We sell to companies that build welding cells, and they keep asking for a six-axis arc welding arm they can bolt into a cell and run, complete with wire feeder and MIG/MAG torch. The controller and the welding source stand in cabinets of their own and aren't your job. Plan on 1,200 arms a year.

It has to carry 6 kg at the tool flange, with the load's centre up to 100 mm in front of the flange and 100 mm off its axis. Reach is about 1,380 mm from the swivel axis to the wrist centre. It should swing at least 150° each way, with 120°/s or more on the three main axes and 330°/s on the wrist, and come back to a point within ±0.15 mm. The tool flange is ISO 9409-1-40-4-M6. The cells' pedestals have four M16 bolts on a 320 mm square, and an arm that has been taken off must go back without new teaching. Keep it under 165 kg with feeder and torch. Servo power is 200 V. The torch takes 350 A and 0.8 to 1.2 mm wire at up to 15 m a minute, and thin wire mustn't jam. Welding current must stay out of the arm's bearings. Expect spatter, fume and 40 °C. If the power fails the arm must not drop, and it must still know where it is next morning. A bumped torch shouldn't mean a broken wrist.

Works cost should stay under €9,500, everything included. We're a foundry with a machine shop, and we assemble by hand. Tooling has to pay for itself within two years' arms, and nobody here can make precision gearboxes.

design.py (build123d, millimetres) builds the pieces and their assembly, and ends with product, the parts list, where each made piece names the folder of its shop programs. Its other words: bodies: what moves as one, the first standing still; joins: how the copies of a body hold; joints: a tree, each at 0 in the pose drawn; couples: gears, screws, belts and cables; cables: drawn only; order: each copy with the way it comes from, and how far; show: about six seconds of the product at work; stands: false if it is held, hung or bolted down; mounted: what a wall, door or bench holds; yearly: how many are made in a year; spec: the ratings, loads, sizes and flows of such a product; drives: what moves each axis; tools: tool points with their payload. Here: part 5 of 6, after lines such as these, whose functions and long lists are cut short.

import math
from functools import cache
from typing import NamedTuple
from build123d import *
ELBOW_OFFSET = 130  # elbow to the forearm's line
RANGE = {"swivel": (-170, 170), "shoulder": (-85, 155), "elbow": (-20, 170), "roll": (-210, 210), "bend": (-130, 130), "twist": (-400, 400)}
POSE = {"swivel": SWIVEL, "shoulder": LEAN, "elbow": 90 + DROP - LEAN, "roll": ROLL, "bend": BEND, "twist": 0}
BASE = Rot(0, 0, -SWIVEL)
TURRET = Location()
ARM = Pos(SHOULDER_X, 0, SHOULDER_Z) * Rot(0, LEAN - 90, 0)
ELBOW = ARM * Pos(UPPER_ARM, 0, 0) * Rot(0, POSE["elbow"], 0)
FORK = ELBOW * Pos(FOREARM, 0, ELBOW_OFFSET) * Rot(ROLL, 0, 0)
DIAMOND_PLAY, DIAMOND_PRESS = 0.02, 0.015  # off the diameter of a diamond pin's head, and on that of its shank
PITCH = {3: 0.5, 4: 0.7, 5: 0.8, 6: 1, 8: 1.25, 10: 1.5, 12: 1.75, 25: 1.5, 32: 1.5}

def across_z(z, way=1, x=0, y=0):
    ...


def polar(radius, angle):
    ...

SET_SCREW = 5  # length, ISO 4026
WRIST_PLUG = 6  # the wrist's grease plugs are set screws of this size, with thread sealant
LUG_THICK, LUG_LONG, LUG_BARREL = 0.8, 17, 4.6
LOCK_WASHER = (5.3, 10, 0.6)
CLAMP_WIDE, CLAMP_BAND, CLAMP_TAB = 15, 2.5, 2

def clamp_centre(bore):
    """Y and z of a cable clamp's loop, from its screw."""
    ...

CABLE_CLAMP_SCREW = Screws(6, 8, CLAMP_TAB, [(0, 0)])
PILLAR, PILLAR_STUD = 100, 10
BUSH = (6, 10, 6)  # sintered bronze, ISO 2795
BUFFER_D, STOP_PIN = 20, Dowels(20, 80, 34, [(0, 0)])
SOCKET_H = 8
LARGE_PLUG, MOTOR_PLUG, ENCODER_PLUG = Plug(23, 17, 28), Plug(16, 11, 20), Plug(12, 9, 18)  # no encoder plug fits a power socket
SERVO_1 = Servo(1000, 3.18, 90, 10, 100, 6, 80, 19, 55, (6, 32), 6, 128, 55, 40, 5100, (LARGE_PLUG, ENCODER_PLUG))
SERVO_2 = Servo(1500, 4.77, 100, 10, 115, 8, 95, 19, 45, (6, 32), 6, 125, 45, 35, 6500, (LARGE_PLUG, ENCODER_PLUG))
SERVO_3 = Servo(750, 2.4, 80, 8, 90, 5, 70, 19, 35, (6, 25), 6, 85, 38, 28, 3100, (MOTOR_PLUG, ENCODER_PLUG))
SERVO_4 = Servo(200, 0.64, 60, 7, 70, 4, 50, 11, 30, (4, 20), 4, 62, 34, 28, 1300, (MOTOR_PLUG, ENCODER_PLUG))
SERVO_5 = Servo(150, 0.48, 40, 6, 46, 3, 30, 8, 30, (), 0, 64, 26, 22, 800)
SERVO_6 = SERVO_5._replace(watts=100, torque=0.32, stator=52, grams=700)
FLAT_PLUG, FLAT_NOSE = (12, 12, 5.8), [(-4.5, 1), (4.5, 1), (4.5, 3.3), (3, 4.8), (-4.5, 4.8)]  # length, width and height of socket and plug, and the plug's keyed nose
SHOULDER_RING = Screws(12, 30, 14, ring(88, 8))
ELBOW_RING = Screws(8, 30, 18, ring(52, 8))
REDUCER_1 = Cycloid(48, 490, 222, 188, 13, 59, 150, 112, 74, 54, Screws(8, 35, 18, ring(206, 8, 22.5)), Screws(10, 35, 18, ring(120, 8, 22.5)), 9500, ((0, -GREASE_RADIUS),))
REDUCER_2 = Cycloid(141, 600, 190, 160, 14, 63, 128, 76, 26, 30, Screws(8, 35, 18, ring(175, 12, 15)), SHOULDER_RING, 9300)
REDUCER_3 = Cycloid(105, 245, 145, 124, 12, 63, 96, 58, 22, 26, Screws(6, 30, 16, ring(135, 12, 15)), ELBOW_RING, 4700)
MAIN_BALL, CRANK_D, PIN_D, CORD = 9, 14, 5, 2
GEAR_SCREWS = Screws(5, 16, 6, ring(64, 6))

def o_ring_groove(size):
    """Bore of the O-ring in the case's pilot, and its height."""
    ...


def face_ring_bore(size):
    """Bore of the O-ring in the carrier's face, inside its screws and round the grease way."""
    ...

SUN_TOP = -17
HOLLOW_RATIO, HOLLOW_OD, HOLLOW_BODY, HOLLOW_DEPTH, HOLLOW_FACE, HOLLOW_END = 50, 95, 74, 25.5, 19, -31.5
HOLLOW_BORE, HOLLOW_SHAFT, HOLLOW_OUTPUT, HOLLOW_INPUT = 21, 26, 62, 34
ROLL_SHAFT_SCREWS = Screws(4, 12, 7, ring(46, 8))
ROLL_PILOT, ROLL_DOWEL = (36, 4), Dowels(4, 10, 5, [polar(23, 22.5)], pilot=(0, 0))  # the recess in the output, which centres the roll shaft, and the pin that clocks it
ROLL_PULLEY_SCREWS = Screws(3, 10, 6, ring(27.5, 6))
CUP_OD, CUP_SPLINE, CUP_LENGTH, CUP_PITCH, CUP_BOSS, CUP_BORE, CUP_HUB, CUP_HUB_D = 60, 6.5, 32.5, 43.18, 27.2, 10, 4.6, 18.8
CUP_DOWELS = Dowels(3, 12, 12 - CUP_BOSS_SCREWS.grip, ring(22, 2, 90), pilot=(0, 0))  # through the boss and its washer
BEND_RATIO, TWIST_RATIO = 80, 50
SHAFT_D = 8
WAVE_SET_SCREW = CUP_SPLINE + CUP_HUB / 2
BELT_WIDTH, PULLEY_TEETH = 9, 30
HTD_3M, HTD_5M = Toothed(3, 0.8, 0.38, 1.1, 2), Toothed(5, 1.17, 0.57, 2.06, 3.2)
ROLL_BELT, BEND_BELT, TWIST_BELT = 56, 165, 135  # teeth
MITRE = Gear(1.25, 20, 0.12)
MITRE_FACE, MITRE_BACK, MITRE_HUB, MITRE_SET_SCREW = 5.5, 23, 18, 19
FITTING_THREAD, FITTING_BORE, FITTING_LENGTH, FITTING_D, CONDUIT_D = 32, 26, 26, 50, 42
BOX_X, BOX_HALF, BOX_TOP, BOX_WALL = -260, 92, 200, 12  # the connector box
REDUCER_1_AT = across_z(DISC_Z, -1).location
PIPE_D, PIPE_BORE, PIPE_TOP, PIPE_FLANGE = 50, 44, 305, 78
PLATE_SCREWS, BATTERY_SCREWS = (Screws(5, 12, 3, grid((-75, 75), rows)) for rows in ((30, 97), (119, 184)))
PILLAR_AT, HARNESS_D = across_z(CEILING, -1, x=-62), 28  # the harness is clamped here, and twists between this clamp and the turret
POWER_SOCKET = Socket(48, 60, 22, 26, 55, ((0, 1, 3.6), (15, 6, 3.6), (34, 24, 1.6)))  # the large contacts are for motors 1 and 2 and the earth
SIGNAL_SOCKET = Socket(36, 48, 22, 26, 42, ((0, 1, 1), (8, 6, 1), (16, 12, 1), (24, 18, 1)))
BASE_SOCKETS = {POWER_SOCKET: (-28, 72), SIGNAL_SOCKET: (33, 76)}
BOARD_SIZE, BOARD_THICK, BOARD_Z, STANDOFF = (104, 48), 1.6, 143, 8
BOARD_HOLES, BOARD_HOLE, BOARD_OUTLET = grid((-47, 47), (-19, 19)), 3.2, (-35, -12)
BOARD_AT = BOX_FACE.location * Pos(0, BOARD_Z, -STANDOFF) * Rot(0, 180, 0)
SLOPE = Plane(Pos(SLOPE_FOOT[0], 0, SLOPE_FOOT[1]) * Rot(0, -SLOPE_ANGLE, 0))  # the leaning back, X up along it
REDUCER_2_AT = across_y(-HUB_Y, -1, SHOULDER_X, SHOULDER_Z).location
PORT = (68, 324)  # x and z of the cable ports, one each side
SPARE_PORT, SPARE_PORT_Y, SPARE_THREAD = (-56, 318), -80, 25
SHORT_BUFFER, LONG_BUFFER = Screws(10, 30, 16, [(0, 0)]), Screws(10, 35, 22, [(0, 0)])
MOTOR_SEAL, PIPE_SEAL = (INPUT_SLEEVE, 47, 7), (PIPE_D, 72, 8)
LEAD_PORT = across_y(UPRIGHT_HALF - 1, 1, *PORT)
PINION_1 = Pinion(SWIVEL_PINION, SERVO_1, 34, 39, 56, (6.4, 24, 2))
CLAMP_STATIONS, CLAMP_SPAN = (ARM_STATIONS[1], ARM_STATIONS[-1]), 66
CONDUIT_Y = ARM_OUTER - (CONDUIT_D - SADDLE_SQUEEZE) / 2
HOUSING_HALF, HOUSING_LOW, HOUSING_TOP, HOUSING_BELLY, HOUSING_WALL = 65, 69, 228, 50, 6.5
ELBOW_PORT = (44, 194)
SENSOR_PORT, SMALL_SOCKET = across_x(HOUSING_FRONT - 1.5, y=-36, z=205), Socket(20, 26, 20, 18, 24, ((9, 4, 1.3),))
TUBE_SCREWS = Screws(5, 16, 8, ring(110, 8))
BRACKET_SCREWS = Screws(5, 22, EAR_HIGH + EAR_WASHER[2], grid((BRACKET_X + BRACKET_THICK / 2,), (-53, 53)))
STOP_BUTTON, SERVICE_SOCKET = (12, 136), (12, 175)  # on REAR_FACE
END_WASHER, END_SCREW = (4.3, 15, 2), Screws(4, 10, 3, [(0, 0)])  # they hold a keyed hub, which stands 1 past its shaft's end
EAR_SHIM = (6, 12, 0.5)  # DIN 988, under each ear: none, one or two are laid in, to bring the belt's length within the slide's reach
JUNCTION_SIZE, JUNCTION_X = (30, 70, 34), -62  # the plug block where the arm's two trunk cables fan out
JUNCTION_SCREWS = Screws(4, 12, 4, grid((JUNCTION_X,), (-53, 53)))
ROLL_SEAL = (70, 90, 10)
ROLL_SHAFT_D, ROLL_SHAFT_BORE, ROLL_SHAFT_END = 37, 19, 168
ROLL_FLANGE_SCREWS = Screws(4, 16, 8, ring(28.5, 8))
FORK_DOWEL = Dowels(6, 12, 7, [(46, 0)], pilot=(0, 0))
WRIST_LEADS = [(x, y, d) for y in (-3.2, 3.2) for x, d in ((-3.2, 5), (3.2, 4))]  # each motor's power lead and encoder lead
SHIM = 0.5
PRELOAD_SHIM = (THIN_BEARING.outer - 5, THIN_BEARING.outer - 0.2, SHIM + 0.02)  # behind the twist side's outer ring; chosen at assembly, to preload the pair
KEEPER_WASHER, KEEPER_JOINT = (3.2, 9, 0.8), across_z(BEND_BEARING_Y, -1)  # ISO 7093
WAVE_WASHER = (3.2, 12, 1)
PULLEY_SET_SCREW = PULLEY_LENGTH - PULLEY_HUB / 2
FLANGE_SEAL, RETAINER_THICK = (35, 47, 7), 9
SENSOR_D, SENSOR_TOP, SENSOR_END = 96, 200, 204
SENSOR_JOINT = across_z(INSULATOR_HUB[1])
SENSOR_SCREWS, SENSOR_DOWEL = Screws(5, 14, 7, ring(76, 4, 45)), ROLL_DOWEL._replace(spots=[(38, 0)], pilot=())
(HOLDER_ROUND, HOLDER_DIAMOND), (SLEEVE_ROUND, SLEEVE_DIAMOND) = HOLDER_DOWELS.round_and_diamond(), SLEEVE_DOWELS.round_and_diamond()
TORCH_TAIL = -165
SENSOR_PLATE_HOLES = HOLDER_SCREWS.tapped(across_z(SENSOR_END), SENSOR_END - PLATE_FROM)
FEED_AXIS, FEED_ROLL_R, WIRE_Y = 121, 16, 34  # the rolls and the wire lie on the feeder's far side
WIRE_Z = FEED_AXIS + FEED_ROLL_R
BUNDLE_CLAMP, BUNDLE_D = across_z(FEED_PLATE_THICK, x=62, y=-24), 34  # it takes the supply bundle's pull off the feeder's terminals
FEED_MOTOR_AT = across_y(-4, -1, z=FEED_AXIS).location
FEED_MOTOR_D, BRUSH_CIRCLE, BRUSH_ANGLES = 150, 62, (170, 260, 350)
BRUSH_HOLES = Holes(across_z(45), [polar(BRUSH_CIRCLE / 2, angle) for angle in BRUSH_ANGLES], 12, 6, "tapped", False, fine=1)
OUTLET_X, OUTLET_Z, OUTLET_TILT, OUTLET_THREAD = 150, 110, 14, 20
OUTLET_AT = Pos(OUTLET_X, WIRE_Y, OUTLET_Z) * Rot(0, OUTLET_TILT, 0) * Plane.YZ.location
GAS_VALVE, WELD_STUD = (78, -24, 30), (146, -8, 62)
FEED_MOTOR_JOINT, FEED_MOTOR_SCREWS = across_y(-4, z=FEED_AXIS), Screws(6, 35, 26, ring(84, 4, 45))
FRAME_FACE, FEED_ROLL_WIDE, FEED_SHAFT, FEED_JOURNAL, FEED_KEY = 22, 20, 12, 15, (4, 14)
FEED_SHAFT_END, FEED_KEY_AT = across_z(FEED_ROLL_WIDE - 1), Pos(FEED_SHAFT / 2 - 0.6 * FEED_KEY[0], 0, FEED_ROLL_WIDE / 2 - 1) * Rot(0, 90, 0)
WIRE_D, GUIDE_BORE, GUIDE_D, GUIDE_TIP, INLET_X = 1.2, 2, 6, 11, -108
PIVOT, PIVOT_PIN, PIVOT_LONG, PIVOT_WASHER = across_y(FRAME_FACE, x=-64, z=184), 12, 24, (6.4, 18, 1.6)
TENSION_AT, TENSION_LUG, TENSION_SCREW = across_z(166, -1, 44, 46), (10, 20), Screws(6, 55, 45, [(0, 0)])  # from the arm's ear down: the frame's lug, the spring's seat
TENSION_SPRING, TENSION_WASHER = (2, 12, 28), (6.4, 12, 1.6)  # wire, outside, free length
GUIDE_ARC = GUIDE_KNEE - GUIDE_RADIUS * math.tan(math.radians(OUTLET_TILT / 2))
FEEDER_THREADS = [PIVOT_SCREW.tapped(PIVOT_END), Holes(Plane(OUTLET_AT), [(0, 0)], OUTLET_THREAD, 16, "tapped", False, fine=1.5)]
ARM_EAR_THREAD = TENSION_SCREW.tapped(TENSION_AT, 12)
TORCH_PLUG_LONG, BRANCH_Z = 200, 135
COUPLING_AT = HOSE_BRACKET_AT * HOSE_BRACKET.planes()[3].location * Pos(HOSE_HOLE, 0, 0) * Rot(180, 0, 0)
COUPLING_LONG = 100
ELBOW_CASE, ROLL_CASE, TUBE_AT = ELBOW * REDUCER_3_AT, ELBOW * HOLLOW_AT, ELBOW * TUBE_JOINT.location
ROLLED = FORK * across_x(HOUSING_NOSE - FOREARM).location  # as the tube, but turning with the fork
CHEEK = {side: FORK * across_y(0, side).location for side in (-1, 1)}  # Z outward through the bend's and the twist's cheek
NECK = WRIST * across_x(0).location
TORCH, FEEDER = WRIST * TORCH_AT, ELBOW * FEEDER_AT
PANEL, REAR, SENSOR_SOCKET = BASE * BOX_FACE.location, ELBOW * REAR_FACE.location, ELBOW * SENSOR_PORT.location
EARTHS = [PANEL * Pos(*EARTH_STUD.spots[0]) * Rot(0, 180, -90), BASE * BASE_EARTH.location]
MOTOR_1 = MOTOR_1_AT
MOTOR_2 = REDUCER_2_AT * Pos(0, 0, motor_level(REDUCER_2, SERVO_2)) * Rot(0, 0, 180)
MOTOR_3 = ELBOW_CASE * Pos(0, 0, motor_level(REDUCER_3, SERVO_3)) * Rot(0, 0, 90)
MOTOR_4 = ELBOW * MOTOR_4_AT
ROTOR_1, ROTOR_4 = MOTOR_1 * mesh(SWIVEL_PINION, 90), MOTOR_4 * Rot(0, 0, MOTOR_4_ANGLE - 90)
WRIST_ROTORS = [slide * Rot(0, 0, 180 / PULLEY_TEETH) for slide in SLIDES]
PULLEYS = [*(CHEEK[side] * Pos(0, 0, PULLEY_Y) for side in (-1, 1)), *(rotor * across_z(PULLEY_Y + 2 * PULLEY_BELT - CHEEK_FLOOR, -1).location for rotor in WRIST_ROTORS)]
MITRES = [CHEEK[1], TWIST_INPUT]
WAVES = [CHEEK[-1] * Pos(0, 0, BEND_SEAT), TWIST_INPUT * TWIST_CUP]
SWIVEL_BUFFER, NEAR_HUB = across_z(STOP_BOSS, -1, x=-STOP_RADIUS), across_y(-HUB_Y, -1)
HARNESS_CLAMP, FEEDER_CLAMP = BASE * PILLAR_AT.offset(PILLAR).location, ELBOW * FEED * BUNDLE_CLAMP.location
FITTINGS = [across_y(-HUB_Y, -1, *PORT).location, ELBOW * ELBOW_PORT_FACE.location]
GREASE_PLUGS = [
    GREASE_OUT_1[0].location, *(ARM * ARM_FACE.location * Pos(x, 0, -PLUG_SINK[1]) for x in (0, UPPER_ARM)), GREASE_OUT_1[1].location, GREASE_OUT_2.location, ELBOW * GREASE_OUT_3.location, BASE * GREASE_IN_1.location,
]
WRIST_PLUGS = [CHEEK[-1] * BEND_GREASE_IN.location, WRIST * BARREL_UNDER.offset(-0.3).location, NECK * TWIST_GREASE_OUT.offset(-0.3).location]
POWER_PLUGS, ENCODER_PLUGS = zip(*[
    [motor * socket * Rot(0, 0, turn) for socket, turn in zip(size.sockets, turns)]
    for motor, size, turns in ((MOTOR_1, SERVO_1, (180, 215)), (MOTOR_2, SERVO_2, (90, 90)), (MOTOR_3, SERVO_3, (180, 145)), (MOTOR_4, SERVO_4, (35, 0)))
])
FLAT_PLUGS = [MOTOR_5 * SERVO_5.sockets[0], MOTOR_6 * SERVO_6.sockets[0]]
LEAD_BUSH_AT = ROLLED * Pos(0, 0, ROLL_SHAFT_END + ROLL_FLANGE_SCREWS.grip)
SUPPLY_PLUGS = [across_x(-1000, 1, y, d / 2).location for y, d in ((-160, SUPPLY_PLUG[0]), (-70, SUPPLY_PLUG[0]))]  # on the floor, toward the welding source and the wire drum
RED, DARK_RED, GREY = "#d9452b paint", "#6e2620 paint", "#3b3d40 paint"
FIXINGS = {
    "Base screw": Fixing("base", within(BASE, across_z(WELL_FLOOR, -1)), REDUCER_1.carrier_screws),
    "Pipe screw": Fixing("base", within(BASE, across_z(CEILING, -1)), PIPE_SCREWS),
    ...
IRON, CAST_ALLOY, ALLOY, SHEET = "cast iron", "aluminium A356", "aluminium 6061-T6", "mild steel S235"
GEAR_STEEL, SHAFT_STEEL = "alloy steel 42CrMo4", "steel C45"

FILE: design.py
MADE = {
    "Base": (IRON, GREY), "Turret": (IRON, GREY), "Turret cover": (CAST_ALLOY, GREY), "Cable pipe": (SHAFT_STEEL, "blackened steel"),
    "Connector plate": (SHEET, "zinc steel"), "Battery cover": (SHEET, GREY), "Zero pointer": (SHEET, "zinc steel"), "Battery board": ("FR4", "green plastic"),
    "Centre gear": (GEAR_STEEL, "steel"), "Swivel pinion": (GEAR_STEEL, "steel"), "Roll pulley": (ALLOY, "aluminium"),
    "Upper arm": (CAST_ALLOY, RED), "Saddle clamp": (SHEET, "#55575a paint"), "Elbow housing": (CAST_ALLOY, RED), "Elbow lid": (CAST_ALLOY, RED), "Motor cap": (CAST_ALLOY, RED),
    "Rear plate": (SHEET, RED), "Roll motor bracket": (ALLOY, "aluminium"), "Forearm tube": (CAST_ALLOY, RED), "Roll shaft": (SHAFT_STEEL, "blackened steel"),
    "Cable liner": (ALLOY, "aluminium"), "Roll flange": (SHAFT_STEEL, RED), "Fork": (CAST_ALLOY, RED), "Cheek cover": (CAST_ALLOY, RED),
    "Bearing carrier": (SHAFT_STEEL, "blackened steel"), "Motor slide": (SHEET, "zinc steel"), "Bend cap": (ALLOY, "aluminium"), "Wrist body": (CAST_ALLOY, RED),
    "Bend shaft": (SHAFT_STEEL, "steel"), "Cross shaft": (SHAFT_STEEL, "steel"), "Twist shaft": (SHAFT_STEEL, "steel"), "Cross quill": (ALLOY, "aluminium"), "Twist quill": (ALLOY, "aluminium"),
    "Output washer": (SHAFT_STEEL, "blackened steel"), "Twist housing": (ALLOY, DARK_RED), "Bearing retainer": (ALLOY, DARK_RED), "Tool flange": (SHAFT_STEEL, "blackened steel"),
    "Torch holder": (ALLOY, "#38332f paint"), "Torch clamp": (ALLOY, "#38332f paint"),
    "Feeder bracket": (SHEET, RED), "Feeder post": (ALLOY, RED), "Feeder plate": (SHEET, RED), "Hose bracket": (SHEET, RED),
}


def bought(name, material, finish, grams, *threads):
    return {"bought": name, "material": material, "finish": finish, "grams": grams} | ({"threads": [thread for group in threads for thread in group]} if threads else {})


def thread(male, d, pitch, start, end):
    """A thread along Z between two heights, or between two points."""
    start, end = ([0, 0, p] if isinstance(p, (int, float)) else list(p) for p in (start, end))
    return [{"male": male, "d": d, "pitch": pitch, "from": start, "to": end}]


def set_screw_hole(z, outer):
    return thread(False, 3, PITCH[3], (outer / 2, 0, z), (SHAFT_D / 2, 0, z))


def servo(prefix, size, finish):
    name = f"AC servo motor {size.watts} W, 200 V, {size.torque} N m, 3000 rpm rated and 5000 at most, flange {size.flange}, with oil seal, 24 V brake, thermal protector and 17 bit absolute encoder"
    name += "" if size.plugs else ", with its latching flat plug, 250 V 5 A"
    sockets = [thread(True, plug.thread, 1, *((at * Pos(0, 0, z)).position for z in (SOCKET_H, 0))) for at, plug in zip(size.sockets, size.plugs)]
    return ({} if size.plugs else {f"{prefix} plug": bought(name, "PA6", "black plastic", 2)}) | {
        f"{prefix} stator": bought(name, "steel", finish, round(0.6 * size.grams)),
        f"{prefix} brake": bought(name, "steel", finish, round(0.16 * size.grams), *sockets[:1]),
        f"{prefix} encoder": bought(name, "aluminium", "#5c5e60 paint", round(0.04 * size.grams), *sockets[1:]),
        f"{prefix} rotor": bought(name, "steel", "steel", round(0.2 * size.grams), *([size.end_hole.threads()] if size.key else [])),
    }


def cycloid(prefix, size, input_name, *input_threads):
    name = f"two-stage cycloidal reducer with main bearings, {size.ratio} to 1, {size.rated} N m, flange {size.flange}"
    return {
        f"{prefix} case": bought(name, "steel", "blackened steel", round(0.38 * size.grams)),
        f"{prefix} carrier": bought(name, "steel", "steel", round(0.3 * size.grams), size.carrier_screws.tapped(across_z(size.face)).threads()),
        f"{prefix} disc": bought(name, "steel", "steel", round(0.11 * size.grams)),
        f"{prefix} crank": bought(name, "steel", "steel", round(0.015 * size.grams)),
        f"{prefix} balls": bought(name, "steel", "chrome", round(0.015 * size.grams)),
        f"{prefix} {input_name}": bought(name, "steel", "steel", round(0.025 * size.grams), *input_threads),
    }


def cup_set(prefix, ratio, rated):
    name = f"strain wave reducer, high-torque cup component set 17 with Oldham coupling, {ratio} to 1, {rated} N m"
    return {
        f"{prefix} circular spline": bought(name, "steel", "steel", 72),
        f"{prefix} flexspline": bought(name, "steel", "steel", 33),
        f"{prefix} wave generator": bought(name, "steel", "steel", 45, set_screw_hole(WAVE_SET_SCREW, CUP_HUB_D)),
    }


def seal(size, grams):
    return bought("rotary shaft seal {} x {} x {}, type A, nbr".format(*size), "rubber NBR", "black rubber", grams)


def key(size, grams):
    return bought("parallel key DIN6885 A {0} x {0} x {1}, steel C45".format(*size), "steel", "steel", grams)


def washer(kind, size, grams):
    return bought("{} {:g} x {:g} x {:g}, steel".format(kind, *size), "steel", "zinc steel", grams)


def panel_nut(d, pitch, grams):
    return bought(f"panel nut M{d}x{pitch:g}", "brass", "nickel", grams, thread(False, d, pitch, 4, 0))


def belt(size, teeth, grams):
    return bought(f"timing belt HTD {size.pitch}M, {BELT_WIDTH} wide, endless, {teeth * size.pitch} long, {teeth} teeth", "rubber CR", "black rubber", grams) | {"flexible": True}


def motor_plug(kind, size, rating, grams):
    return bought(f"angled {kind} plug M{size.thread}x1, keyed, {rating}", "PA6", "black plastic", grams, thread(False, size.thread, 1, 1, SOCKET_H))


def dowel(size):
    if size.pilot:
        return bought(f"diamond dowel pin {size.d} x {size.length}, press shank {size.d + DIAMOND_PRESS:g} x {size.sunk}, head {size.d - DIAMOND_PLAY:g}, hardened and ground", "steel", "steel", round(0.005 * size.d**2 * size.length, 1))
    return {"bought": f"ISO2338 {size.d}x{size.length}"}


CYCLOIDS = {"Swivel": REDUCER_1, "Shoulder": REDUCER_2, "Elbow": REDUCER_3}
HOLLOW_UNIT = f"strain wave reducer, hollow unit 20, {HOLLOW_RATIO} to 1, 25 N m, bore {HOLLOW_BORE}"
THIN = "thin section bearing 60 x 78 x 10, radial, sealed both sides, C4, 11.4 kN"
ANGULAR = "thin section bearing 60 x 78 x 10, angular contact 15 degrees, sealed both sides, for preloaded pairs, 13.5 kN"
MINIATURE = "deep groove ball bearing 698, 8 x 19 x 6, sealed both sides, C4, 2.2 kN"
FOUR_POINT = "thin section bearing 100 x 116 x 8, four-point, 9.4 kN"
CROSSED = "crossed roller bearing 30 x 55 x 10, split outer ring, 8.36 kN"
INSULATING_FLANGE = "insulating flange for ISO 9409-1-40-4-M6, with threaded inserts M5"
SENSOR = "torch shock sensor with sprung plate, 5 degrees of tilt, 24 V, normally closed"
WELDING_TORCH = "robot MIG/MAG torch, air-cooled, 350 A"
FEED_MOTOR = "print motor 24 V 65 W for wire feeders, with brush caps and planetary gearbox, 2.5 N m at 200 rpm"
WIRE_DRIVE = "wire drive with guides, pressure arm and roll, tension screw and spring ({} x {} x {} free), insulated feet and 24 V gas valve, 0.8 to 1.2 mm wire".format(*TENSION_SPRING)
SENSOR_CONNECTOR = "circular connector M20x1, 4 poles, 24 V, socket and plug"
BOUGHT = {
    **servo("Swivel motor", SERVO_1, "#2c2e31 paint"), **servo("Shoulder motor", SERVO_2, "#2c2e31 paint"), **servo("Elbow motor", SERVO_3, "black paint"),
    **servo("Roll motor", SERVO_4, "black paint"), **servo("Bend motor", SERVO_5, "black paint"), **servo("Twist motor", SERVO_6, "black paint"),
    **cycloid("Swivel reducer", REDUCER_1, "sun", GEAR_SCREWS.tapped(across_z(SUN_TOP, -1), REDUCER_1.levels[1] - SUN_TOP).threads()),
    **cycloid("Shoulder reducer", REDUCER_2, "input gear"), **cycloid("Elbow reducer", REDUCER_3, "input gear"),
    "Roll reducer housing": bought(HOLLOW_UNIT, "steel", "blackened steel", 938),
    "Roll reducer output": bought(HOLLOW_UNIT, "steel", "steel", 276, ROLL_SHAFT_SCREWS.tapped(across_z(HOLLOW_FACE)).threads()),
    "Roll reducer input": bought(HOLLOW_UNIT, "steel", "steel", 95, ROLL_PULLEY_SCREWS.tapped(across_z(HOLLOW_END, -1)).threads()),
    **cup_set("Bend", BEND_RATIO, 29), **cup_set("Twist", TWIST_RATIO, 21),
    "Thin bearing outer ring": bought(THIN, "steel", "steel", 49), "Thin bearing inner ring": bought(THIN, "steel", "steel", 43), "Thin bearing balls": bought(THIN, "steel", "chrome", 12),
    "Bend bearing outer ring": bought(ANGULAR, "steel", "steel", 47), "Bend bearing inner ring": bought(ANGULAR, "steel", "steel", 43), "Bend bearing balls": bought(ANGULAR, "steel", "chrome", 12),
    "Gear bearing outer ring": bought(FOUR_POINT, "steel", "steel", 53), "Gear bearing inner ring": bought(FOUR_POINT, "steel", "steel", 49), "Gear bearing balls": bought(FOUR_POINT, "steel", "brass", 15),
    "Flange bearing outer ring": bought(CROSSED, "steel", "steel", 71), "Flange bearing inner ring": bought(CROSSED, "steel", "steel", 49),
    "Shaft bearing outer ring": bought(MINIATURE, "steel", "steel", 5.3), "Shaft bearing inner ring": bought(MINIATURE, "steel", "steel", 2),
    "Pulley": bought(f"short-hub timing pulley HTD 3M, {PULLEY_TEETH} teeth, {BELT_WIDTH} mm belt, bore {SHAFT_D}", "aluminium", "aluminium", 20, set_screw_hole(PULLEY_SET_SCREW, 18)),
    "Roll motor pulley": bought(f"timing pulley HTD 5M, {PULLEY_TEETH} teeth, {BELT_WIDTH} mm belt, bore {SERVO_4.shaft} with keyway", "aluminium", "aluminium", 60),
    "Roll belt": belt(HTD_5M, ROLL_BELT, 10), "Bend belt": belt(HTD_3M, BEND_BELT, 10), "Twist belt": belt(HTD_3M, TWIST_BELT, 8),
    "Mitre gear": bought(f"mitre gear, module {MITRE.module}, {MITRE.teeth} teeth, bore {SHAFT_D}, hardened steel", "steel", "steel", 28, set_screw_hole(MITRE_SET_SCREW, MITRE_HUB)),
    **{f"{name} set screw": {"bought": f"ISO4026 M3x{SET_SCREW}"} for name in ("Pulley", "Mitre", "Wave generator")},
    "Wrist grease plug": {"bought": f"ISO4026 M{WRIST_PLUG}x{SET_SCREW}"},
    **{f"{name} O-ring": {"bought": f"ORING {o_ring_groove(size)[0]:g}x{CORD}"} for name, size in CYCLOIDS.items()},
    **{f"{name} face O-ring": {"bought": f"ORING {face_ring_bore(size):g}x{CORD}"} for name, size in CYCLOIDS.items()},
    "Pipe O-ring": {"bought": f"ORING {PIPE_D}x{CORD}"},
    "Bush": bought("sintered bronze bush {} x {} x {}".format(*BUSH), "bronze", "bronze", 2),
    "Grease nipple": bought("grease nipple DIN71412 A M6", "steel", "zinc steel", 3, thread(True, 6, 1, 0, -5.5)),
    "Pillar": bought(f"hexagon standoff M6 x {PILLAR}, male-female, 10 across flats, steel", "steel", "zinc steel", 66, thread(True, 6, 1, 0, -PILLAR_STUD), CABLE_CLAMP_SCREW.tapped(across_z(PILLAR)).threads()),
    **{name: bought(f"rubber-lined cable clamp DIN3016, {bore} x {CLAMP_WIDE}, steel", "steel", "black rubber", grams) for name, bore, grams in (("Harness clamp", HARNESS_D, 20), ("Bundle clamp", BUNDLE_D, 26))},
    "Pipe seal": seal(PIPE_SEAL, 24), "Motor seal": seal(MOTOR_SEAL, 11), "Roll seal": seal(ROLL_SEAL, 36), "Flange seal": seal(FLANGE_SEAL, 9),
    "Long key": key(SERVO_1.key, 9), "Elbow key": key(SERVO_3.key, 7), "Roll key": key(SERVO_4.key, 2.4), "Feed roll key": key(FEED_KEY, 1.6),
    "Swivel pinion washer": washer("large washer", PINION_1.washer, 6.6), "End washer": washer("large washer", END_WASHER, 2.5), "Pivot washer": washer("large washer", PIVOT_WASHER, 2.8), "Wave generator washer": washer("large washer", WAVE_WASHER, 0.8),
    "Mitre shim": washer("shim ring", (SHAFT_D, 11, SHIM), 0.2), "Pulley shim": washer("shim ring", (SHAFT_D, 11, 3 * SHIM), 0.5), "Preload shim": washer("ground shim ring", PRELOAD_SHIM, 2.3),
    "Roll bracket shim": washer("shim ring", EAR_SHIM, 0.3), "Keeper washer": washer("large washer", KEEPER_WASHER, 0.3),
    "Roll bracket washer": {"bought": f"ISO7089 M{BRACKET_SCREWS.size}", "finish": "blackened steel"},
    "Dowel": dowel(FORK_DOWEL), "Arm dowel": dowel(REDUCER_2.dowels), "Roll dowel": dowel(ROLL_DOWEL), "Boss dowel": dowel(CUP_DOWELS), "Sensor dowel": dowel(SENSOR_DOWEL), "Holder dowel": dowel(HOLDER_ROUND), "Holder diamond pin": dowel(HOLDER_DIAMOND), "Stop pin": dowel(STOP_PIN),
    **{f"{name} ring washer": {"bought": f"ISO7089 M{screws.size}", "finish": "blackened steel"} for name, screws in (("Shoulder", SHOULDER_RING), ("Elbow", ELBOW_RING))},
    "Post foot screw": {"bought": "ISO10642 M6x16", "finish": "blackened steel"},
    "Short buffer": bought(f"stop buffer {BUFFER_D} x {SHORT_BUFFER.grip}, polyurethane on a steel sleeve", "steel", "black plastic", 16),
    "Long buffer": bought(f"stop buffer {BUFFER_D} x {LONG_BUFFER.grip}, polyurethane on a steel sleeve", "steel", "black plastic", 30),
    "Grease plug": bought("screw plug DIN908 M10x1", "steel", "#8a3a28 paint", 6, thread(True, 10, 1, 0, -8)),
    "Port cap": bought("blanking plug M25x1.5, polyamide", "PA6", "black plastic", 11, thread(True, SPARE_THREAD, 1.5, 0, -10)),
    "Grommet": bought("push-in cable grommet for a 32 mm hole, nbr", "rubber NBR", "black rubber", 5),
    "Lead bush": bought(f"slit cable seal for a {ROLL_SHAFT_BORE} mm hole, four leads of 4 to 5 mm, nbr", "rubber NBR", "black rubber", 3),
    "Conduit fitting": bought("conduit fitting M32x1.5, straight, nominal size 36, polyamide", "PA6", "#333436 plastic", 28, thread(True, FITTING_THREAD, 1.5, 0, -11)),
    "Machine power socket": bought("circular connector socket M48x1.5, keyed, 250 V, 31 poles: 7 of 40 A and 24 of 16 A", "aluminium", "#55584a paint", 135, thread(True, POWER_SOCKET.thread, 1.5, 0, -10)),
    "Machine cable socket": bought("circular connector socket M36x1.5, keyed, 37 signal poles, 60 V 5 A", "aluminium", "#55584a paint", 70, thread(True, SIGNAL_SOCKET.thread, 1.5, 0, -10)),
    "Machine power socket nut": panel_nut(POWER_SOCKET.thread, 1.5, 27), "Machine cable socket nut": panel_nut(SIGNAL_SOCKET.thread, 1.5, 17),
    "Earth terminal": bought("ring terminal DIN46234 5-2.5, tinned copper", "copper", "nickel", 1), "Earth nut": {"bought": "ISO4032 M5", "finish": "zinc steel"},
    "Earth lock washer": washer("toothed lock washer DIN6797 J", LOCK_WASHER, 0.2),
    "Service socket": bought("circular connector socket M20x1, keyed, 24 V", "PA6", "black plastic", 10, thread(True, SMALL_SOCKET.thread, 1, 0, -10)),
    "Service socket nut": panel_nut(SMALL_SOCKET.thread, 1, 6),
    "Sensor socket": bought(SENSOR_CONNECTOR, "PA6", "black plastic", 10, thread(True, SMALL_SOCKET.thread, 1, 0, -10)), "Sensor plug": bought(SENSOR_CONNECTOR, "PA6", "black plastic", 12),
    "Stop button": bought("mushroom stop button 22 mm, two normally closed contacts, 24 V 3 A", "PA6", "#8e1c22 plastic", 32, thread(True, 22, 1, 0, -10)),
    "Stop button nut": panel_nut(22, 1, 7),
    "Large motor plug": motor_plug("motor", LARGE_PLUG, "6 poles, 630 V 30 A", 40), "Motor plug": motor_plug("motor", MOTOR_PLUG, "6 poles, 250 V 16 A", 14), "Encoder plug": motor_plug("encoder", ENCODER_PLUG, "8 poles, 30 V 2 A", 8),
    "Plug block": bought("plug block with 16 sockets, each keyed to its own plug, with strain relief, 250 V 16 A", "PA6", "black plastic", 110),
    "Standoff": bought(f"hexagon standoff M3 x {STANDOFF}, female-female, 5.5 across flats, brass", "brass", "brass", 1.4, thread(False, 3, 0.5, 0, STANDOFF / 2), thread(False, 3, 0.5, STANDOFF, STANDOFF / 2)),
    "Shock sensor base": bought(INSULATING_FLANGE, "aluminium", "#38332f paint", 130), "Shock sensor insulator": bought(INSULATING_FLANGE, "phenolic laminate", "#a08a58 plastic", 115, SENSOR_SCREWS.tapped(SENSOR_JOINT).threads()),
    "Shock sensor body": bought(SENSOR, "aluminium", "#38332f paint", 230), "Shock sensor plate": bought(SENSOR, "steel", "blackened steel", 150, SENSOR_PLATE_HOLES.threads()),
    "Torch body": bought(WELDING_TORCH, "brass", "#38332f plastic", 850), "Torch ring": bought(WELDING_TORCH, "brass", "brass", 70),
    "Torch neck": bought(WELDING_TORCH, "copper", "#38332f paint", 380), "Gas nozzle": bought(WELDING_TORCH, "copper", "copper", 90),
    "Feeder frame": bought(WIRE_DRIVE, "aluminium", "#77797a paint", 1500, *[holes.threads() for holes in FEEDER_THREADS]),
    "Pressure arm": bought(WIRE_DRIVE, "aluminium", "#55575a paint", 220, ARM_EAR_THREAD.threads()), "Pressure roll": bought(WIRE_DRIVE, "steel", "steel", 25),
    "Tension spring": bought(WIRE_DRIVE, "spring steel", "steel", 6), "Tension washer": bought(WIRE_DRIVE, "steel", "zinc steel", 1),
    "Tension screw": bought(WIRE_DRIVE, "steel", "zinc steel", 14, thread(True, TENSION_SCREW.size, PITCH[TENSION_SCREW.size], 0, -TENSION_SCREW.length)),
    "Feeder motor": bought(FEED_MOTOR, "steel", "#b4b6b4 paint", 1700, FEED_MOTOR_SCREWS.tapped(across_z(0, -1)).threads(), BRUSH_HOLES.threads()),
    "Brush cap": bought(FEED_MOTOR, "PA6", "black plastic", 5, thread(True, BRUSH_HOLES.d, BRUSH_HOLES.pitch, 0, 1 - BRUSH_HOLES.depth)),
    "Feeder shaft": bought(FEED_MOTOR, "steel", "steel", 75, END_SCREW.tapped(FEED_SHAFT_END).threads()),
    "Feed roll": bought(f"wire feed roll, V-groove for 0.8 to 1.2 mm, bore {FEED_SHAFT} with keyway, hardened", "steel", "steel", 105),
    "Torch plug": bought("torch cable plug M20x1.5, 350 A", "brass", "#333436 plastic", 420, thread(True, OUTLET_THREAD, 1.5, 0, -12)),
    "Hose coupling": bought("wire conduit quick coupling M16x1.5, with insulating liner", "aluminium", "aluminium", 170, thread(True, 16, 1.5, 0, -14)), "Hose coupling nut": panel_nut(16, 1.5, 7),
    "Supply plug": bought("hose package plug", "brass", "black plastic", 300),
}


def copy(name, *numbers):
    return [f"{name}-{number}" for number in numbers or (1,)]


def ones(*names):
    return [f"{name}-1" for name in names]


def all_of(name):
    return copy(name, *range(1, len(FIXINGS[name].screws.spots) + 1))


def paired(dowel, first, second):
    """Two dowels in each of two pieces."""
    return zip(copy(dowel, 1, 2, 3, 4), ones(first, first, second, second))


def washers(joint):
    return [name.replace("screw", "washer") for name in all_of(f"{joint} ring screw")]


def still(motor):
    return [f"{motor} {part}-1" for part in ("stator", "brake", "encoder")]


def carried(reducer):
    return [*copy(f"{reducer} carrier"), *copy(f"{reducer} crank", 1, 2, 3), *copy(f"{reducer} disc", 1, 2), *copy(f"{reducer} balls", 1, 2)]


def rings(bearing, number=1):
    return [f"{bearing} {part}-{number}" for part in ("outer ring", "inner ring", *["balls"] * (bearing in ("Thin bearing", "Bend bearing", "Gear bearing")))]


WIRE_DRIVE_PARTS = ones("Feeder frame", "Pressure arm", "Pressure roll", "Tension spring", "Tension washer", "Tension screw")
BODIES = {
    "base": [*ones("Base", "Swivel face O-ring", "Stop pin"), "Grease plug-7", *carried("Swivel reducer")],
    "turret": [*ones("Turret", "Turret cover", "Swivel reducer case", "Swivel O-ring", "Gear bearing outer ring", "Gear bearing balls", "Pipe seal", "Shoulder reducer case", "Shoulder O-ring", "Motor seal", "Long buffer", "Conduit fitting", "Port cap", "Grommet"),
               *copy("Short buffer", 1, 2), *copy("Grease plug", 1, 4, 5), *still("Swivel motor"), *still("Shoulder motor"), *copy("Large motor plug", 1, 2), *copy("Encoder plug", 1, 2)],
    "centre gear": ones("Centre gear", "Swivel reducer sun", "Gear bearing inner ring"),
    "swivel rotor": ones("Swivel motor rotor", "Long key", "Swivel pinion", "Swivel pinion washer"),
    "shoulder rotor": [*ones("Shoulder motor rotor", "Shoulder reducer input gear"), "Long key-2"],
    "arm": [*ones("Upper arm", "Shoulder face O-ring", "Elbow face O-ring"), *carried("Shoulder reducer"), *carried("Elbow reducer"), *copy("Saddle clamp", 1, 2), *copy("Grease plug", 2, 3),
            *copy("Stop pin", 2, 3), *copy("Arm dowel", 1, 2, 3, 4), *washers("Shoulder"), *washers("Elbow")],
    "elbow": [*ones("Elbow housing", "Elbow reducer case", "Elbow O-ring", "Motor cap", "Elbow lid", "Plug block", "Rear plate", "Stop button", "Stop button nut", "Service socket", "Service socket nut", "Sensor socket", "Sensor plug"),
              "Motor seal-2", *copy("Short buffer", 3, 4), "Grease plug-6", "Conduit fitting-2", *still("Elbow motor"), *still("Roll motor"), *copy("Motor plug", 1, 2), *copy("Encoder plug", 3, 4),
              *ones("Roll motor bracket", "Roll belt", "Roll reducer housing", "Forearm tube", "Roll seal", "Thin bearing outer ring", "Thin bearing balls"), *copy("Roll bracket shim", 1, 2), *copy("Roll bracket washer", 1, 2),
              *ones("Feeder bracket", "Feeder post", "Feeder plate", "Hose bracket", "Bundle clamp", "Hose coupling", "Hose coupling nut", "Feeder motor", "Pivot washer", "Torch plug"),
              *WIRE_DRIVE_PARTS, *copy("Post foot screw", 1, 2), *copy("Brush cap", 1, 2, 3)],
    "feed roll": [*ones("Feeder shaft", "Feed roll key", "Feed roll"), "End washer-2"],
    "elbow rotor": ones("Elbow motor rotor", "Elbow key", "Elbow reducer input gear"),
    "roll input": ones("Roll pulley", "Roll reducer input"),
    "roll rotor": ones("Roll motor rotor", "Roll key", "Roll motor pulley", "End washer"),
    "fork": [*ones("Fork", "Roll reducer output", "Roll shaft", "Cable liner", "Roll flange", "Roll dowel", "Lead bush", "Dowel", "Thin bearing inner ring", "Bend cap", "Wrist grease plug", "Bend circular spline", "Shaft bearing outer ring", "Bend belt", "Twist belt"),
             *ones("Bend motor plug", "Twist motor plug"), *copy("Keeper washer", 1, 2), *copy("Bend bearing inner ring", 1, 2), *copy("Cheek cover", 1, 2), *copy("Bearing carrier", 1, 2), *copy("Motor slide", 1, 2), *still("Bend motor"), *still("Twist motor")],
    "bend input": ones("Bend shaft", "Bend wave generator", "Wave generator set screw", "Shaft bearing inner ring", "Pulley shim", "Pulley", "Pulley set screw"),
    "bend rotor": ["Bend motor rotor-1", "Pulley-3", "Pulley set screw-3"],
    "twist rotor": ["Twist motor rotor-1", "Pulley-4", "Pulley set screw-4"],
    "wrist": [*ones("Wrist body", "Bush", "Grease nipple", "Bend flexspline", "Output washer", "Cross quill", "Twist quill", "Twist circular spline", "Twist housing", "Flange bearing outer ring", "Bearing retainer", "Flange seal"),
              "Preload shim-1", *copy("Bend bearing outer ring", 1, 2), *copy("Bend bearing balls", 1, 2), *copy("Boss dowel", 1, 2), *copy("Wrist grease plug", 2, 3), *copy("Shaft bearing outer ring", 2, 3, 4, 5)],
    "cross shaft": [*ones("Cross shaft", "Mitre gear", "Mitre set screw", "Mitre shim"), "Pulley-2", "Pulley set screw-2", *copy("Shaft bearing inner ring", 2, 3)],
    "twist input": [*ones("Twist shaft", "Twist wave generator", "Wave generator washer"), "Mitre gear-2", "Mitre set screw-2", "Mitre shim-2", "Wave generator set screw-2", *copy("Shaft bearing inner ring", 4, 5)],
    "tool": [*ones("Tool flange", "Twist flexspline", "Flange bearing inner ring", "Shock sensor base", "Shock sensor insulator", "Shock sensor body", "Shock sensor plate", "Sensor dowel"),
             *ones("Torch holder", "Torch clamp", "Torch body", "Torch ring", "Torch neck", "Gas nozzle"), "Output washer-2", "Dowel-2", *copy("Boss dowel", 3, 4), *copy("Holder dowel", 1, 2), *copy("Holder diamond pin", 1, 2)],
}


def way(at, x=0, y=0, z=1):
    """A direction of a frame, as it lies in the product."""
    return list(((at * Pos(x, y, z)).position - at.position).normalized())


def hinge(name, on, moves, at, axis):
    span = {"range": [end - POSE[name] for end in RANGE[name]]} if name in RANGE else {}
    return {"name": name, "type": "hinge", "on": on, "moves": moves, "at": list(at.position), "axis": axis} | span


def shaft_hinge(name, on, at):
    return hinge(name, on, name, at, way(at))


def geared(follows, drive, ratio, follower, driver, **words):
    return {"follows": follows, "drive": drive, "ratio": ratio, "between": [follower, driver], **words}

def drive(joint, rated, peak, speed, **words):
    motor = f"{joint.capitalize()} motor"
    return {"joint": joint, "by": ones(f"{motor} stator", f"{motor} rotor"), "rated": rated, "peak": peak, "speed": speed, "brake": True, **words}


# ---------------------------------------------------------------- Cable ways
def on(body, frame, *points):
    """Points of a cable's way in a link's frame: x, y, z, and where it matters a heading."""
    return [(body, (frame * Pos(*point[:3])).position, Vector(way(frame, *point[3])) if point[3:] else None) for point in points]


def cable(d, finish, *stretches):
    points = [point for stretch in stretches for point in stretch]
    legs = [(b[1] - a[1]).normalized() for a, b in zip(points, points[1:])]
    headings = [heading or (before + after).normalized() for (_, _, heading), before, after in zip(points, [legs[0], *legs], [*legs, legs[-1]])]
    return {"d": d, "finish": finish, "through": [[body, list(at), list(heading)] for (body, at, _), heading in zip(points, headings)]}


PX, NX, PY, NY, PZ, NZ = (1, 0, 0), (-1, 0, 0), (0, 1, 0), (0, -1, 0), (0, 0, 1), (0, 0, -1)
SHEATH, HOSE = "black rubber", "#3a3936 rubber"
SOCKET_BACK = BOX_X - PLATE_SCREWS.grip + POWER_SOCKET.back


def clamped(body, clamp, bore, y, z):
    """Through a cable clamp, that far off its middle."""
    middle = clamp_centre(bore)
    return on(body, clamp, (0, middle[0] + y, middle[1] + z, PX))


def from_base(socket, held, x, y, side, shift):
    """From a machine cable socket through the clamp, up the pipe at x, y, and out of the turret's port on that side; held and shift are the places in the clamp and the port."""
    (across, z), (dx, dz) = BASE_SOCKETS[socket], shift
    foot = (BASE.inverse() * Pos(x, y)).position
    return [*on("base", BASE, (SOCKET_BACK, dx - across, z + dz, PX)), *clamped("base", HARNESS_CLAMP, HARNESS_D, *held), *on("base", BASE, (foot.X, foot.Y, 150, PZ)),
            *on("turret", TURRET, (x, y, PORT[1] - 38 + dz, PZ), (x + 38, y, PORT[1] + dz, PX), (PORT[0] + dx, y + side * 38, PORT[1] + dz, (0, side, 0)), (PORT[0] + dx, side * 68, PORT[1] + dz, (0, side, 0)))]


def into_plug(body, at, size):
    return on(body, at, (size.tail, 0, size.axis, NX))


def from_block(row, column):
    return on("elbow", ELBOW, (JUNCTION_X + 7 * row, 13 * column, HOUSING_TOP - JUNCTION_SIZE[2] - 6, NZ))


def block_side(y, high, heading):
    return on("elbow", ELBOW, (JUNCTION_X + JUNCTION_SIZE[0] / 2 + 3, y, HOUSING_TOP - JUNCTION_SIZE[2] / 2 + 2 + 8 * high, heading))


def block_top(y):
    return on("elbow", ELBOW, (JUNCTION_X + 5, y, HOUSING_TOP + JUNCTION_SCREWS.grip, (1, 0, 0.3)))


def trunk(d, socket, held, x, shift):
    """Up to the conduit, and from its far end on to the plug block."""
    z = ELBOW_PORT[1] + shift
    return [cable(d, SHEATH, from_base(socket, held, x, -8, -1, (shift, 0))),
            cable(d, SHEATH, on("elbow", ELBOW, (ELBOW_PORT[0], -74, z, PY), (ELBOW_PORT[0], -66, z, PY), (ELBOW_PORT[0] - 36, -30, z + 3, NX)), block_side(-28, math.copysign(1, shift), NX))]


def wrist_lead(plug, column, lead, *points):
    """Down the roll axis, where it twists, through the bush, and on to a wrist motor's plug."""
    y, z, d = lead
    return cable(d, SHEATH, from_block(1, column), on("elbow", ELBOW, (-10, y, ELBOW_OFFSET + z + 4), (70, y, ELBOW_OFFSET + z, PX)),
                 on("fork", LEAD_BUSH_AT, (y, z, -ROLL_FLANGE_SCREWS.grip - 2, PZ), (y, z, 3, PZ)), on("fork", FORK, *[(px, py + y, pz) for px, py, pz in points]),
                 on("fork", plug, (-1.5 * FLAT_PLUG[0], 0.85 * y, FLAT_PLUG[2] / 2 + 0.2, PX)))


def supply_lead(d, finish, start, held, *points):
    """Out of the sleeve, through the clamp on the feeder plate, and on to the feeder."""
    return cable(d, finish, on("elbow", ELBOW, start), clamped("elbow", FEEDER_CLAMP, BUNDLE_D, *held), on("elbow", FEEDER, *points))


def earth_wire(number, shift, points):
    """From the power socket's earth contact to a ring terminal."""
    x, y = (a + b for a, b in zip(BASE_SOCKETS[POWER_SOCKET], shift))
    return cable(3.5, "green and yellow plastic", on("base", PANEL, (x, y, PLATE_SCREWS.grip - POWER_SOCKET.back, NZ)), points, on("base", EARTHS[number], (0, LUG_LONG, LOCK_WASHER[2] + LUG_BARREL / 2, NY)))


def thin_loop(finish, y, sag):
    """The torch's trigger and shock sensor leads."""
    return cable(6, finish, on("elbow", FEEDER * OUTLET_AT, (y / 2, 38, BRANCH_Z, PY)),
                 on("elbow", ELBOW, (316, 20 + y, 611 + sag), (364, 5 + y, 644 + sag), (425 + sag, y - 10, 620 + sag), (448 + sag, y - 20, 535), (426 + sag, y - 30, 419), (382 + sag, y - 30, 322), (316 + sag, y - 32, 250 - sag)),
                 on("elbow", SENSOR_SOCKET, (y / 3, 0, 44, NZ)))


SLEEVE_END = (-262, 0, 190)  # where the supply bundle fans out, behind the elbow housing
# The corrugated conduit and the spiral-wrapped wire conduit are smooth hoses, and what runs inside a conduit or a sleeve isn't drawn
# The two supply hoses and the torch cable hang free between their ends; each of their points is given with the nearest link
CABLES = [
    cable(10, SHEATH, from_base(POWER_SOCKET, (-2.5, 9), -9, 5, 1, (-6.2, -3)), on("turret", TURRET, (30, 112, 330), (-50, 85, 385)), into_plug("turret", POWER_PLUGS[0], LARGE_PLUG)),
    cable(6, SHEATH, from_base(SIGNAL_SOCKET, (-6, -9.5), -7, 14, 1, (-4.5, 6.5)), on("turret", TURRET, (35, 104, 345), (-55, 66, 440)), into_plug("turret", ENCODER_PLUGS[0], ENCODER_PLUG)),
    cable(12, SHEATH, from_base(POWER_SOCKET, (-8, -0.5), 3, 4, 1, (5.2, -3)), on("turret", TURRET, (84, 120, 345)), into_plug("turret", POWER_PLUGS[1], LARGE_PLUG)),
    cable(6, SHEATH, from_base(SIGNAL_SOCKET, (11, -1.5), 3, 14, 1, (3.5, 7.5)), on("turret", TURRET, (88, 150, 352)), into_plug("turret", ENCODER_PLUGS[1], ENCODER_PLUG)),
    *trunk(13, POWER_SOCKET, (3, -7), -9, -5.5), *trunk(10, SIGNAL_SOCKET, (7, 5.5), 4, 6.5),
    # The battery lead's loop lets the cover come off and turn over with the cells still connected
    cable(4, "red plastic", on("base", BASE * BOARD_AT, (*BOARD_OUTLET, 9, PZ), (-42, 0, 55), (-48, -18, 92), (-46, -46, 76), (-38, -54, 42)), on("base", BASE, (SOCKET_BACK, -BASE_SOCKETS[SIGNAL_SOCKET][0], BASE_SOCKETS[SIGNAL_SOCKET][1] + 9, NX))),
    earth_wire(0, (14, -12), on("base", PANEL, (-6, 52, -44), (-2, 45, -18))),
    earth_wire(1, (-8, 15), on("base", BASE, (-170, 44, 100), (-90, 44, 125), (-34, 34, 152))),
    cable(CONDUIT_D, "#45474a plastic", on("turret", FITTINGS[0], (0, 0, 9, PZ)), on("turret", TURRET, (112, -168, 322)),
          on("arm", ARM, (-4, -194, -40), (CLAMP_STATIONS[0] - 12, CONDUIT_Y, 0, PX), (CLAMP_STATIONS[1] + 12, CONDUIT_Y, 0, PX), (615, -205, -19)), on("elbow", TURRET, (550, -190, 1036)), on("elbow", FITTINGS[1], (0, 0, 9, NZ))),
    cable(8, SHEATH, from_block(1, 2), on("elbow", ELBOW, (-30, 20, 115), (-3, 34, 60)), into_plug("elbow", POWER_PLUGS[2], MOTOR_PLUG)),
    cable(5, SHEATH, from_block(-1, 2), on("elbow", ELBOW, (-52, 20, 95), (-32, 42, 46), (-26, 80, 47)), into_plug("elbow", ENCODER_PLUGS[2], ENCODER_PLUG)),
    cable(6, SHEATH, block_side(-17, 1, PX), on("elbow", ELBOW, (-18, -14, 232)), into_plug("elbow", POWER_PLUGS[3], MOTOR_PLUG)),
    cable(5, SHEATH, block_top(10), into_plug("elbow", ENCODER_PLUGS[3], ENCODER_PLUG)),
    *[wrist_lead(FLAT_PLUGS[0], column, lead, (-238, 0, -3)) for column, lead in zip((0, 1), WRIST_LEADS[:2])],
    *[wrist_lead(FLAT_PLUGS[1], column, lead, (-238, 0, 9), (-222, 0, 21), (-203, 0, 25), (-158, 3, 25), (-140, 10, 19)) for column, lead in zip((-2, -1), WRIST_LEADS[2:])],
    cable(4, SHEATH, from_block(-1, 1), on("elbow", ELBOW, (-52, 6, 152)), on("elbow", REAR, (*STOP_BUTTON, -36, PZ))),
    cable(3, SHEATH, from_block(-1, -1), on("elbow", REAR, (*SERVICE_SOCKET, -16, PZ))),
    cable(4, SHEATH, block_side(-17, -1, PX), on("elbow", ELBOW, (0, -40, 180), (80, -40, 180)), on("elbow", SENSOR_SOCKET, (0, 0, -18, PZ))),
    cable(40, HOSE, on("base", SUPPLY_PLUGS[0], (0, 0, 0, PZ)), on("base", TURRET, (-620, -145, 300), (-330, -130, 560), (-130, -112, 563)), on("turret", TURRET, (67, -80, 671)), on("arm", TURRET, (251, -50, 1001)),
          on("elbow", TURRET, (375, -18, 1237), (440, -6, 1306)), on("elbow", ELBOW, (*SLEEVE_END, (0.55, 0, 0.8)))),
    supply_lead(14, "#b8902a rubber", (-262, -12, 184, (0.6, 0, 0.6)), (1, 10), (-20, -46, 24), (GAS_VALVE[0] - 16, GAS_VALVE[1], GAS_VALVE[2], PX)),
    supply_lead(12, "#b8902a rubber", (-264, 10, 196, (0.3, 0, 0.8)), (11, 2), (-60, 10, 28, (0.4, 0.9, 0))),
    supply_lead(18, SHEATH, (-258, 0, 190, (0.6, 0, 0.7)), (-6.5, -5.5), (-30, -66, -22), (70, -64, -4), (WELD_STUD[0] - 22, -28, WELD_STUD[2] + 8, (0.2, 0.3, 1))),
    supply_lead(11, SHEATH, (-260, 8, 182, (0.7, 0, 0.6)), (7.5, -9), (-75, -42, 20), (-18, 10, 42, (0.4, 0.9, 0.2))),
    supply_lead(9, "#4a3328 rubber", (-266, -6, 200, (0.45, 0, 0.8)), (-10.5, 7.5), (-84, 10, 84, (0.2, 0.8, 0.5))),
    cable(5, HOSE, on("tool", NECK, (*polar(SENSOR_D / 2 - 1, 65), SENSOR_TOP - 5, (*polar(1, 65), 0)), (*polar(76, 50), SENSOR_END - 14), (*polar(92, 25), SENSOR_END - 22)), on("tool", TORCH, (0, 19, -122, NY))),
    cable(28, "#2f3032 rubber", on("base", SUPPLY_PLUGS[1], (0, 0, 0, PZ)), on("base", TURRET, (-700, -68, 480), (-420, -64, 850), (-156, -60, 911)), on("turret", TURRET, (107, -30, 1030)), on("arm", TURRET, (290, 0, 1243)),
          on("elbow", TURRET, (432, 25, 1407), (545, 37, 1455)), on("elbow", ELBOW * COUPLING_AT, (0, 0, COUPLING_LONG, NZ))),
    cable(WIRE_D, "copper", on("elbow", ELBOW * COUPLING_AT, (0, 0, -14, NZ)), on("elbow", FEEDER, (INLET_X, WIRE_Y, WIRE_Z, PX), (GUIDE_ARC, WIRE_Y, WIRE_Z, PX)),
          on("elbow", FEEDER * OUTLET_AT, (0, 0, -84, PZ), (0, 0, -12, PZ))),
    cable(24, HOSE, on("elbow", FEEDER * OUTLET_AT, (0, 0, TORCH_PLUG_LONG, PZ)), on("elbow", TURRET, (1160, 135, 750), (1200, 370, 530)), on("fork", TURRET, (1145, 425, 345)), on("wrist", TURRET, (1050, 300, 252), (955, 140, 305)), on("tool", TURRET, (885, 30, 405)), on("tool", TORCH, (0, 0, TORCH_TAIL, PZ))),
    thin_loop("#8e2a2a rubber", -6, 0), thin_loop(SHEATH, 0, 7), thin_loop(SHEATH, 6, -7),
    *[cable(4, SHEATH, on("elbow", FEEDER * FEED_MOTOR_AT, (*polar(BRUSH_CIRCLE / 2 + 10, angle), 50, (*polar(1, angle + 20 * lift), 0)), (*polar(72, angle + 30 * lift), 50), (*polar(96, 222 - 6 * lift), 28)), on("elbow", FEEDER, (-66, 10, 48 + 6 * lift, PY))) for angle, lift in zip(BRUSH_ANGLES[:2], (1, -1))],
]


# ---------------------------------------------------------------- Order of assembly
def put(copies, at=None, travel=0, x=0, y=0, z=1):
    """The copies come along that direction of a frame."""
    return {"put": copies if isinstance(copies, list) else [copies]} | ({"from": way(at, x, y, z), "travel": travel} if at else {})


def behind(copies, at, travel):
    return put(copies, at, travel, z=-1)


def sideways(copies, at, travel):
    return put(copies, at, travel, x=1, z=0)


def tighten(name, room=20):
    return put(all_of(name), FIXINGS[name].joint.location, FIXINGS[name].screws.length + room)


def group(name, *steps):
    return {"group": name, "steps": list(steps)}


def motor(name, *more):
    return put([*still(name), f"{name} rotor-1", *more])


def wrist_motor(number, name):
    rotor, pulley = WRIST_ROTORS[number - 1], number + 2
    return [group(f"{name} motor", motor(f"{name} motor", f"{name} motor plug-1"), put(f"Motor slide-{number}", rotor, 40), tighten(f"{name} motor screw", 100), put(f"Pulley-{pulley}", rotor, 30), sideways(f"Pulley set screw-{pulley}", PULLEYS[pulley - 1], 25)),
            put(f"@{name} motor", rotor, 130), tighten(f"{name} slide screw", 40)]


def plug(number):
    return put(f"Grease plug-{number}", GREASE_PLUGS[number - 1], 100)


def plugs(number, travel):
    power = f"Large motor plug-{number}" if number < 3 else f"Motor plug-{number - 2}"
    return [put(power, POWER_PLUGS[number - 1], travel), put(f"Encoder plug-{number}", ENCODER_PLUGS[number - 1], travel)]


def earthing(number):
    return [put(f"{name}-{number}", EARTHS[number - 1], 40) for name in ("Earth lock washer", "Earth terminal")]


def tube_screws():
    """Each goes into its notch from the side."""
    lift = Vector(way(TUBE_AT)) * (TUBE_SCREWS.length + 1)
    return [{"put": [name], "path": [list(lift), list(Vector(way(TUBE_AT, x, y, 0)) * 30)]} for name, (x, y) in zip(all_of("Tube screw"), TUBE_SCREWS.spots)]


def quill(name, number):
    at = MITRES[number - 1]
    return [put(f"{name} quill-1"), behind(rings("Shaft bearing", 2 * number), at, 20), put(rings("Shaft bearing", 2 * number + 1), at, 20), put(f"{name} shaft-1", at, 100),
            behind(f"Mitre shim-{number}", at, 20), behind(f"Mitre gear-{number}", at, 25), sideways(f"Mitre set screw-{number}", at, 25)]


# Motor 1 and the cast covers go on with liquid gasket, which has no step here, nor have the grease and the drawing in of the cables
ORDER = [
    put("Base-1"), put("Stop pin-1", TURRET, 100), plug(7), *earthing(2), tighten("Base earth screw", 180),
    group("centre gear", put("Centre gear-1"), put(rings("Gear bearing"), TURRET, 20)),
    group("swivel reducer", put([*ones("Swivel reducer case", "Swivel reducer sun"), *carried("Swivel reducer")]), behind("Swivel O-ring-1", REDUCER_1_AT, 20), put("Swivel face O-ring-1", REDUCER_1_AT, 20), put("@centre gear", TURRET, 20), tighten("Centre gear screw")),
    group("swivel motor", motor("Swivel motor"), sideways("Long key-1", ROTOR_1, 60), put("Swivel pinion-1", ROTOR_1, 70), put("Swivel pinion washer-1", ROTOR_1, 20), tighten("Swivel pinion screw")),
    group("turret", put("Turret-1"), behind("Pipe seal-1", TURRET, 70), put("@swivel reducer", REDUCER_1_AT, 60), tighten("Swivel case screw", 60), behind("@swivel motor", MOTOR_1, 320), tighten("Swivel motor screw", 240),
          put("Long buffer-1", SWIVEL_BUFFER.location, 60), tighten("Swivel buffer screw", 40), plug(1), plug(4), put("Port cap-1", GREASE_PLUGS[0], 60), put("Grommet-1", LEAD_PORT.location, 90)),
    put("@turret", TURRET, 100), tighten("Base screw", 180), behind("Pipe O-ring-1", TURRET, 200), behind("Cable pipe-1", TURRET, 320), tighten("Pipe screw", 180),
    behind("Pillar-1", TURRET, 200), behind("Harness clamp-1", TURRET, 100), tighten("Harness clamp screw", 90),
    put("Zero pointer-1", BASE, 90, x=-1, z=0), tighten("Pointer screw", 60),
    group("connector plate", put("Connector plate-1"), put(ones("Machine power socket", "Machine cable socket"), PANEL, 40), behind(ones("Machine power socket nut", "Machine cable socket nut"), PANEL, 40),
          tighten("Earth stud"), *earthing(1), behind("Earth nut-1", PANEL, 40)),
    put("@connector plate", PANEL, 60), tighten("Connector plate screw"),
    group("battery cover", put("Battery cover-1"), behind(copy("Standoff", 1, 2, 3, 4), PANEL, 40), tighten("Standoff screw"), behind("Battery board-1", PANEL, 30), tighten("Board screw")),
    put("@battery cover", PANEL, 60), tighten("Battery cover screw"),

    behind("Motor seal-1", MOTOR_2, 150), plug(5),
    group("shoulder motor", motor("Shoulder motor"), sideways("Long key-2", MOTOR_2, 70)),
    behind("@shoulder motor", MOTOR_2, 220), tighten("Shoulder motor screw", 220),
    group("shoulder reducer", put([*ones("Shoulder reducer case", "Shoulder reducer input gear"), *carried("Shoulder reducer")]), behind("Shoulder O-ring-1", REDUCER_2_AT, 70), put("Shoulder face O-ring-1", REDUCER_2_AT, 20), put(copy("Arm dowel", 1, 2), REDUCER_2_AT, 30)),
    put("@shoulder reducer", REDUCER_2_AT, 120), tighten("Shoulder case screw", 60), tighten("Shoulder input screw", 90),
    put(copy("Short buffer", 1, 2), REDUCER_2_AT, 100), tighten("Shoulder buffer screw", 50), put("Conduit fitting-1", FITTINGS[0], 100),
    *plugs(1, 40), *plugs(2, 40),
    {"put": ["Turret cover-1"], "path": [list(SLOPE.z_dir * 10), [0, -150, 0]]}, tighten("Turret cover screw", 40),
    group("upper arm", put("Upper arm-1"), behind(copy("Stop pin", 2, 3), REDUCER_2_AT, 70)),
    put("@upper arm", REDUCER_2_AT, 120), put(washers("Shoulder"), REDUCER_2_AT, 30), tighten("Shoulder ring screw", 40), plug(2),

    group("elbow motor", motor("Elbow motor"), sideways("Elbow key-1", MOTOR_3, 60)),
    group("elbow reducer", put([*ones("Elbow reducer case", "Elbow reducer input gear"), *carried("Elbow reducer")]), behind("Elbow O-ring-1", ELBOW_CASE, 60), put("Elbow face O-ring-1", ELBOW_CASE, 20), put(copy("Arm dowel", 3, 4), ELBOW_CASE, 30)),
    group("roll reducer", put(ones("Roll reducer housing", "Roll reducer output", "Roll reducer input")), behind("Roll pulley-1", ROLL_CASE, 20), tighten("Roll pulley screw"), put("Roll dowel-1", ROLL_CASE, 20)),
    group("roll motor", motor("Roll motor"), sideways("Roll key-1", ROTOR_4, 50), put("Roll motor bracket-1", MOTOR_4, 50), tighten("Roll motor screw", 130), put("Roll motor pulley-1", MOTOR_4, 40),
          put("End washer-1", MOTOR_4, 20), tighten("Roll motor pulley screw"), *plugs(4, 40)),
    group("rear plate", put("Rear plate-1"), put(ones("Stop button", "Service socket"), REAR, 60), behind(ones("Stop button nut", "Service socket nut"), REAR, 60)),
    group("elbow", put("Elbow housing-1"), behind("Motor seal-2", MOTOR_3, 110), plug(6), behind("@elbow motor", MOTOR_3, 140), tighten("Elbow motor screw", 170),
          put("@elbow reducer", ELBOW_CASE, 90), tighten("Elbow case screw", 60), tighten("Elbow input screw", 90), put(copy("Short buffer", 3, 4), ELBOW_CASE, 80), tighten("Elbow buffer screw", 40),
          *plugs(3, 9), behind("Motor cap-1", ELBOW_CASE, 130), tighten("Motor cap screw", 110),
          put("@roll reducer", ROLL_CASE, 90), tighten("Roll case screw", 40), put(copy("Roll bracket shim", 1, 2), ELBOW, 20), put("@roll motor", ELBOW, 100), {"put": ["Roll belt-1"], "in_place": "wound"},
          put(copy("Roll bracket washer", 1, 2), ELBOW, 20), tighten("Roll bracket screw", 40),
          put("Plug block-1", ELBOW, 80), tighten("Plug block screw", 40),
          put("@rear plate", REAR, 60), tighten("Rear plate screw"), put("Conduit fitting-2", FITTINGS[1], 90), put(ones("Sensor socket", "Sensor plug"), SENSOR_SOCKET, 50)),
    behind("@elbow", ELBOW_CASE, 300), put(washers("Elbow"), ELBOW_CASE, 30), tighten("Elbow ring screw", 40), plug(3), put(copy("Saddle clamp", 1, 2), ELBOW_CASE, 30), tighten("Saddle screw", 40),

    group("roll shaft", put("Roll shaft-1"), behind("Cable liner-1", ROLLED, 120)),
    put("@roll shaft", ROLLED, 150), tighten("Roll shaft screw", 180),
    group("forearm tube", put("Forearm tube-1"), put(rings("Thin bearing"), ROLLED, 40), put("Roll seal-1", ROLLED, 30)),
    group("roll flange", put("Roll flange-1"), put("Dowel-1", ROLLED, 30)),
    put("@forearm tube", ROLLED, 200), *tube_screws(), put("@roll flange", ROLLED, 60), tighten("Roll flange screw", 30), put("Lead bush-1", ROLLED, 30),
    put("Fork-1", ROLLED, 40), tighten("Fork screw", 30),

    group("wrist body", put("Wrist body-1"), put(["Bush-1", *copy("Boss dowel", 1, 2)], CHEEK[-1], 40), put(rings("Bend bearing"), CHEEK[-1], 30), put("Preload shim-1", CHEEK[1], 30), put(rings("Bend bearing", 2), CHEEK[1], 30),
          put("Wrist grease plug-2", WRIST_PLUGS[1], 20)),
    put("@wrist body", ROLLED, 130), put("Bearing carrier-1", CHEEK[-1], 60), put("Bearing carrier-2", CHEEK[1], 60), tighten("Bend carrier screw", 30), tighten("Twist carrier screw", 30),
    put("Output washer-1", CHEEK[-1], 60), put("Bend flexspline-1", CHEEK[-1], 60), tighten("Bend boss screw", 50), put("Bend circular spline-1", CHEEK[-1], 40),
    group("bend cap", put("Bend cap-1"), behind(rings("Shaft bearing"), CHEEK[-1], 40), behind(copy("Keeper washer", 1, 2), CHEEK[-1], 20), tighten("Keeper screw")),
    group("bend input", put("Bend shaft-1"), behind("Bend wave generator-1", CHEEK[-1], 50), sideways("Wave generator set screw-1", WAVES[0], 30),
          put("@bend cap", CHEEK[-1], 50), put("Pulley shim-1", CHEEK[-1], 30), put("Pulley-1", CHEEK[-1], 30), sideways("Pulley set screw-1", PULLEYS[0], 40)),
    put("@bend input", CHEEK[-1], 60), tighten("Bend cap screw", 30), put("Wrist grease plug-1", CHEEK[-1], 40),
    group("cross quill", *quill("Cross", 1)),
    put("@cross quill", CHEEK[1], 80), tighten("Cross quill screw", 70), put("Pulley-2", CHEEK[1], 30), sideways("Pulley set screw-2", PULLEYS[1], 40),
    group("twist quill", *quill("Twist", 2)),
    put("@twist quill", NECK, 110), tighten("Twist quill screw", 30), put("Twist wave generator-1", NECK, 20), sideways("Wave generator set screw-2", WAVES[1], 50), put("Wave generator washer-1", NECK, 20), tighten("Twist shaft screw"),
    group("retainer", put("Bearing retainer-1"), put("Flange seal-1", NECK, 20)),
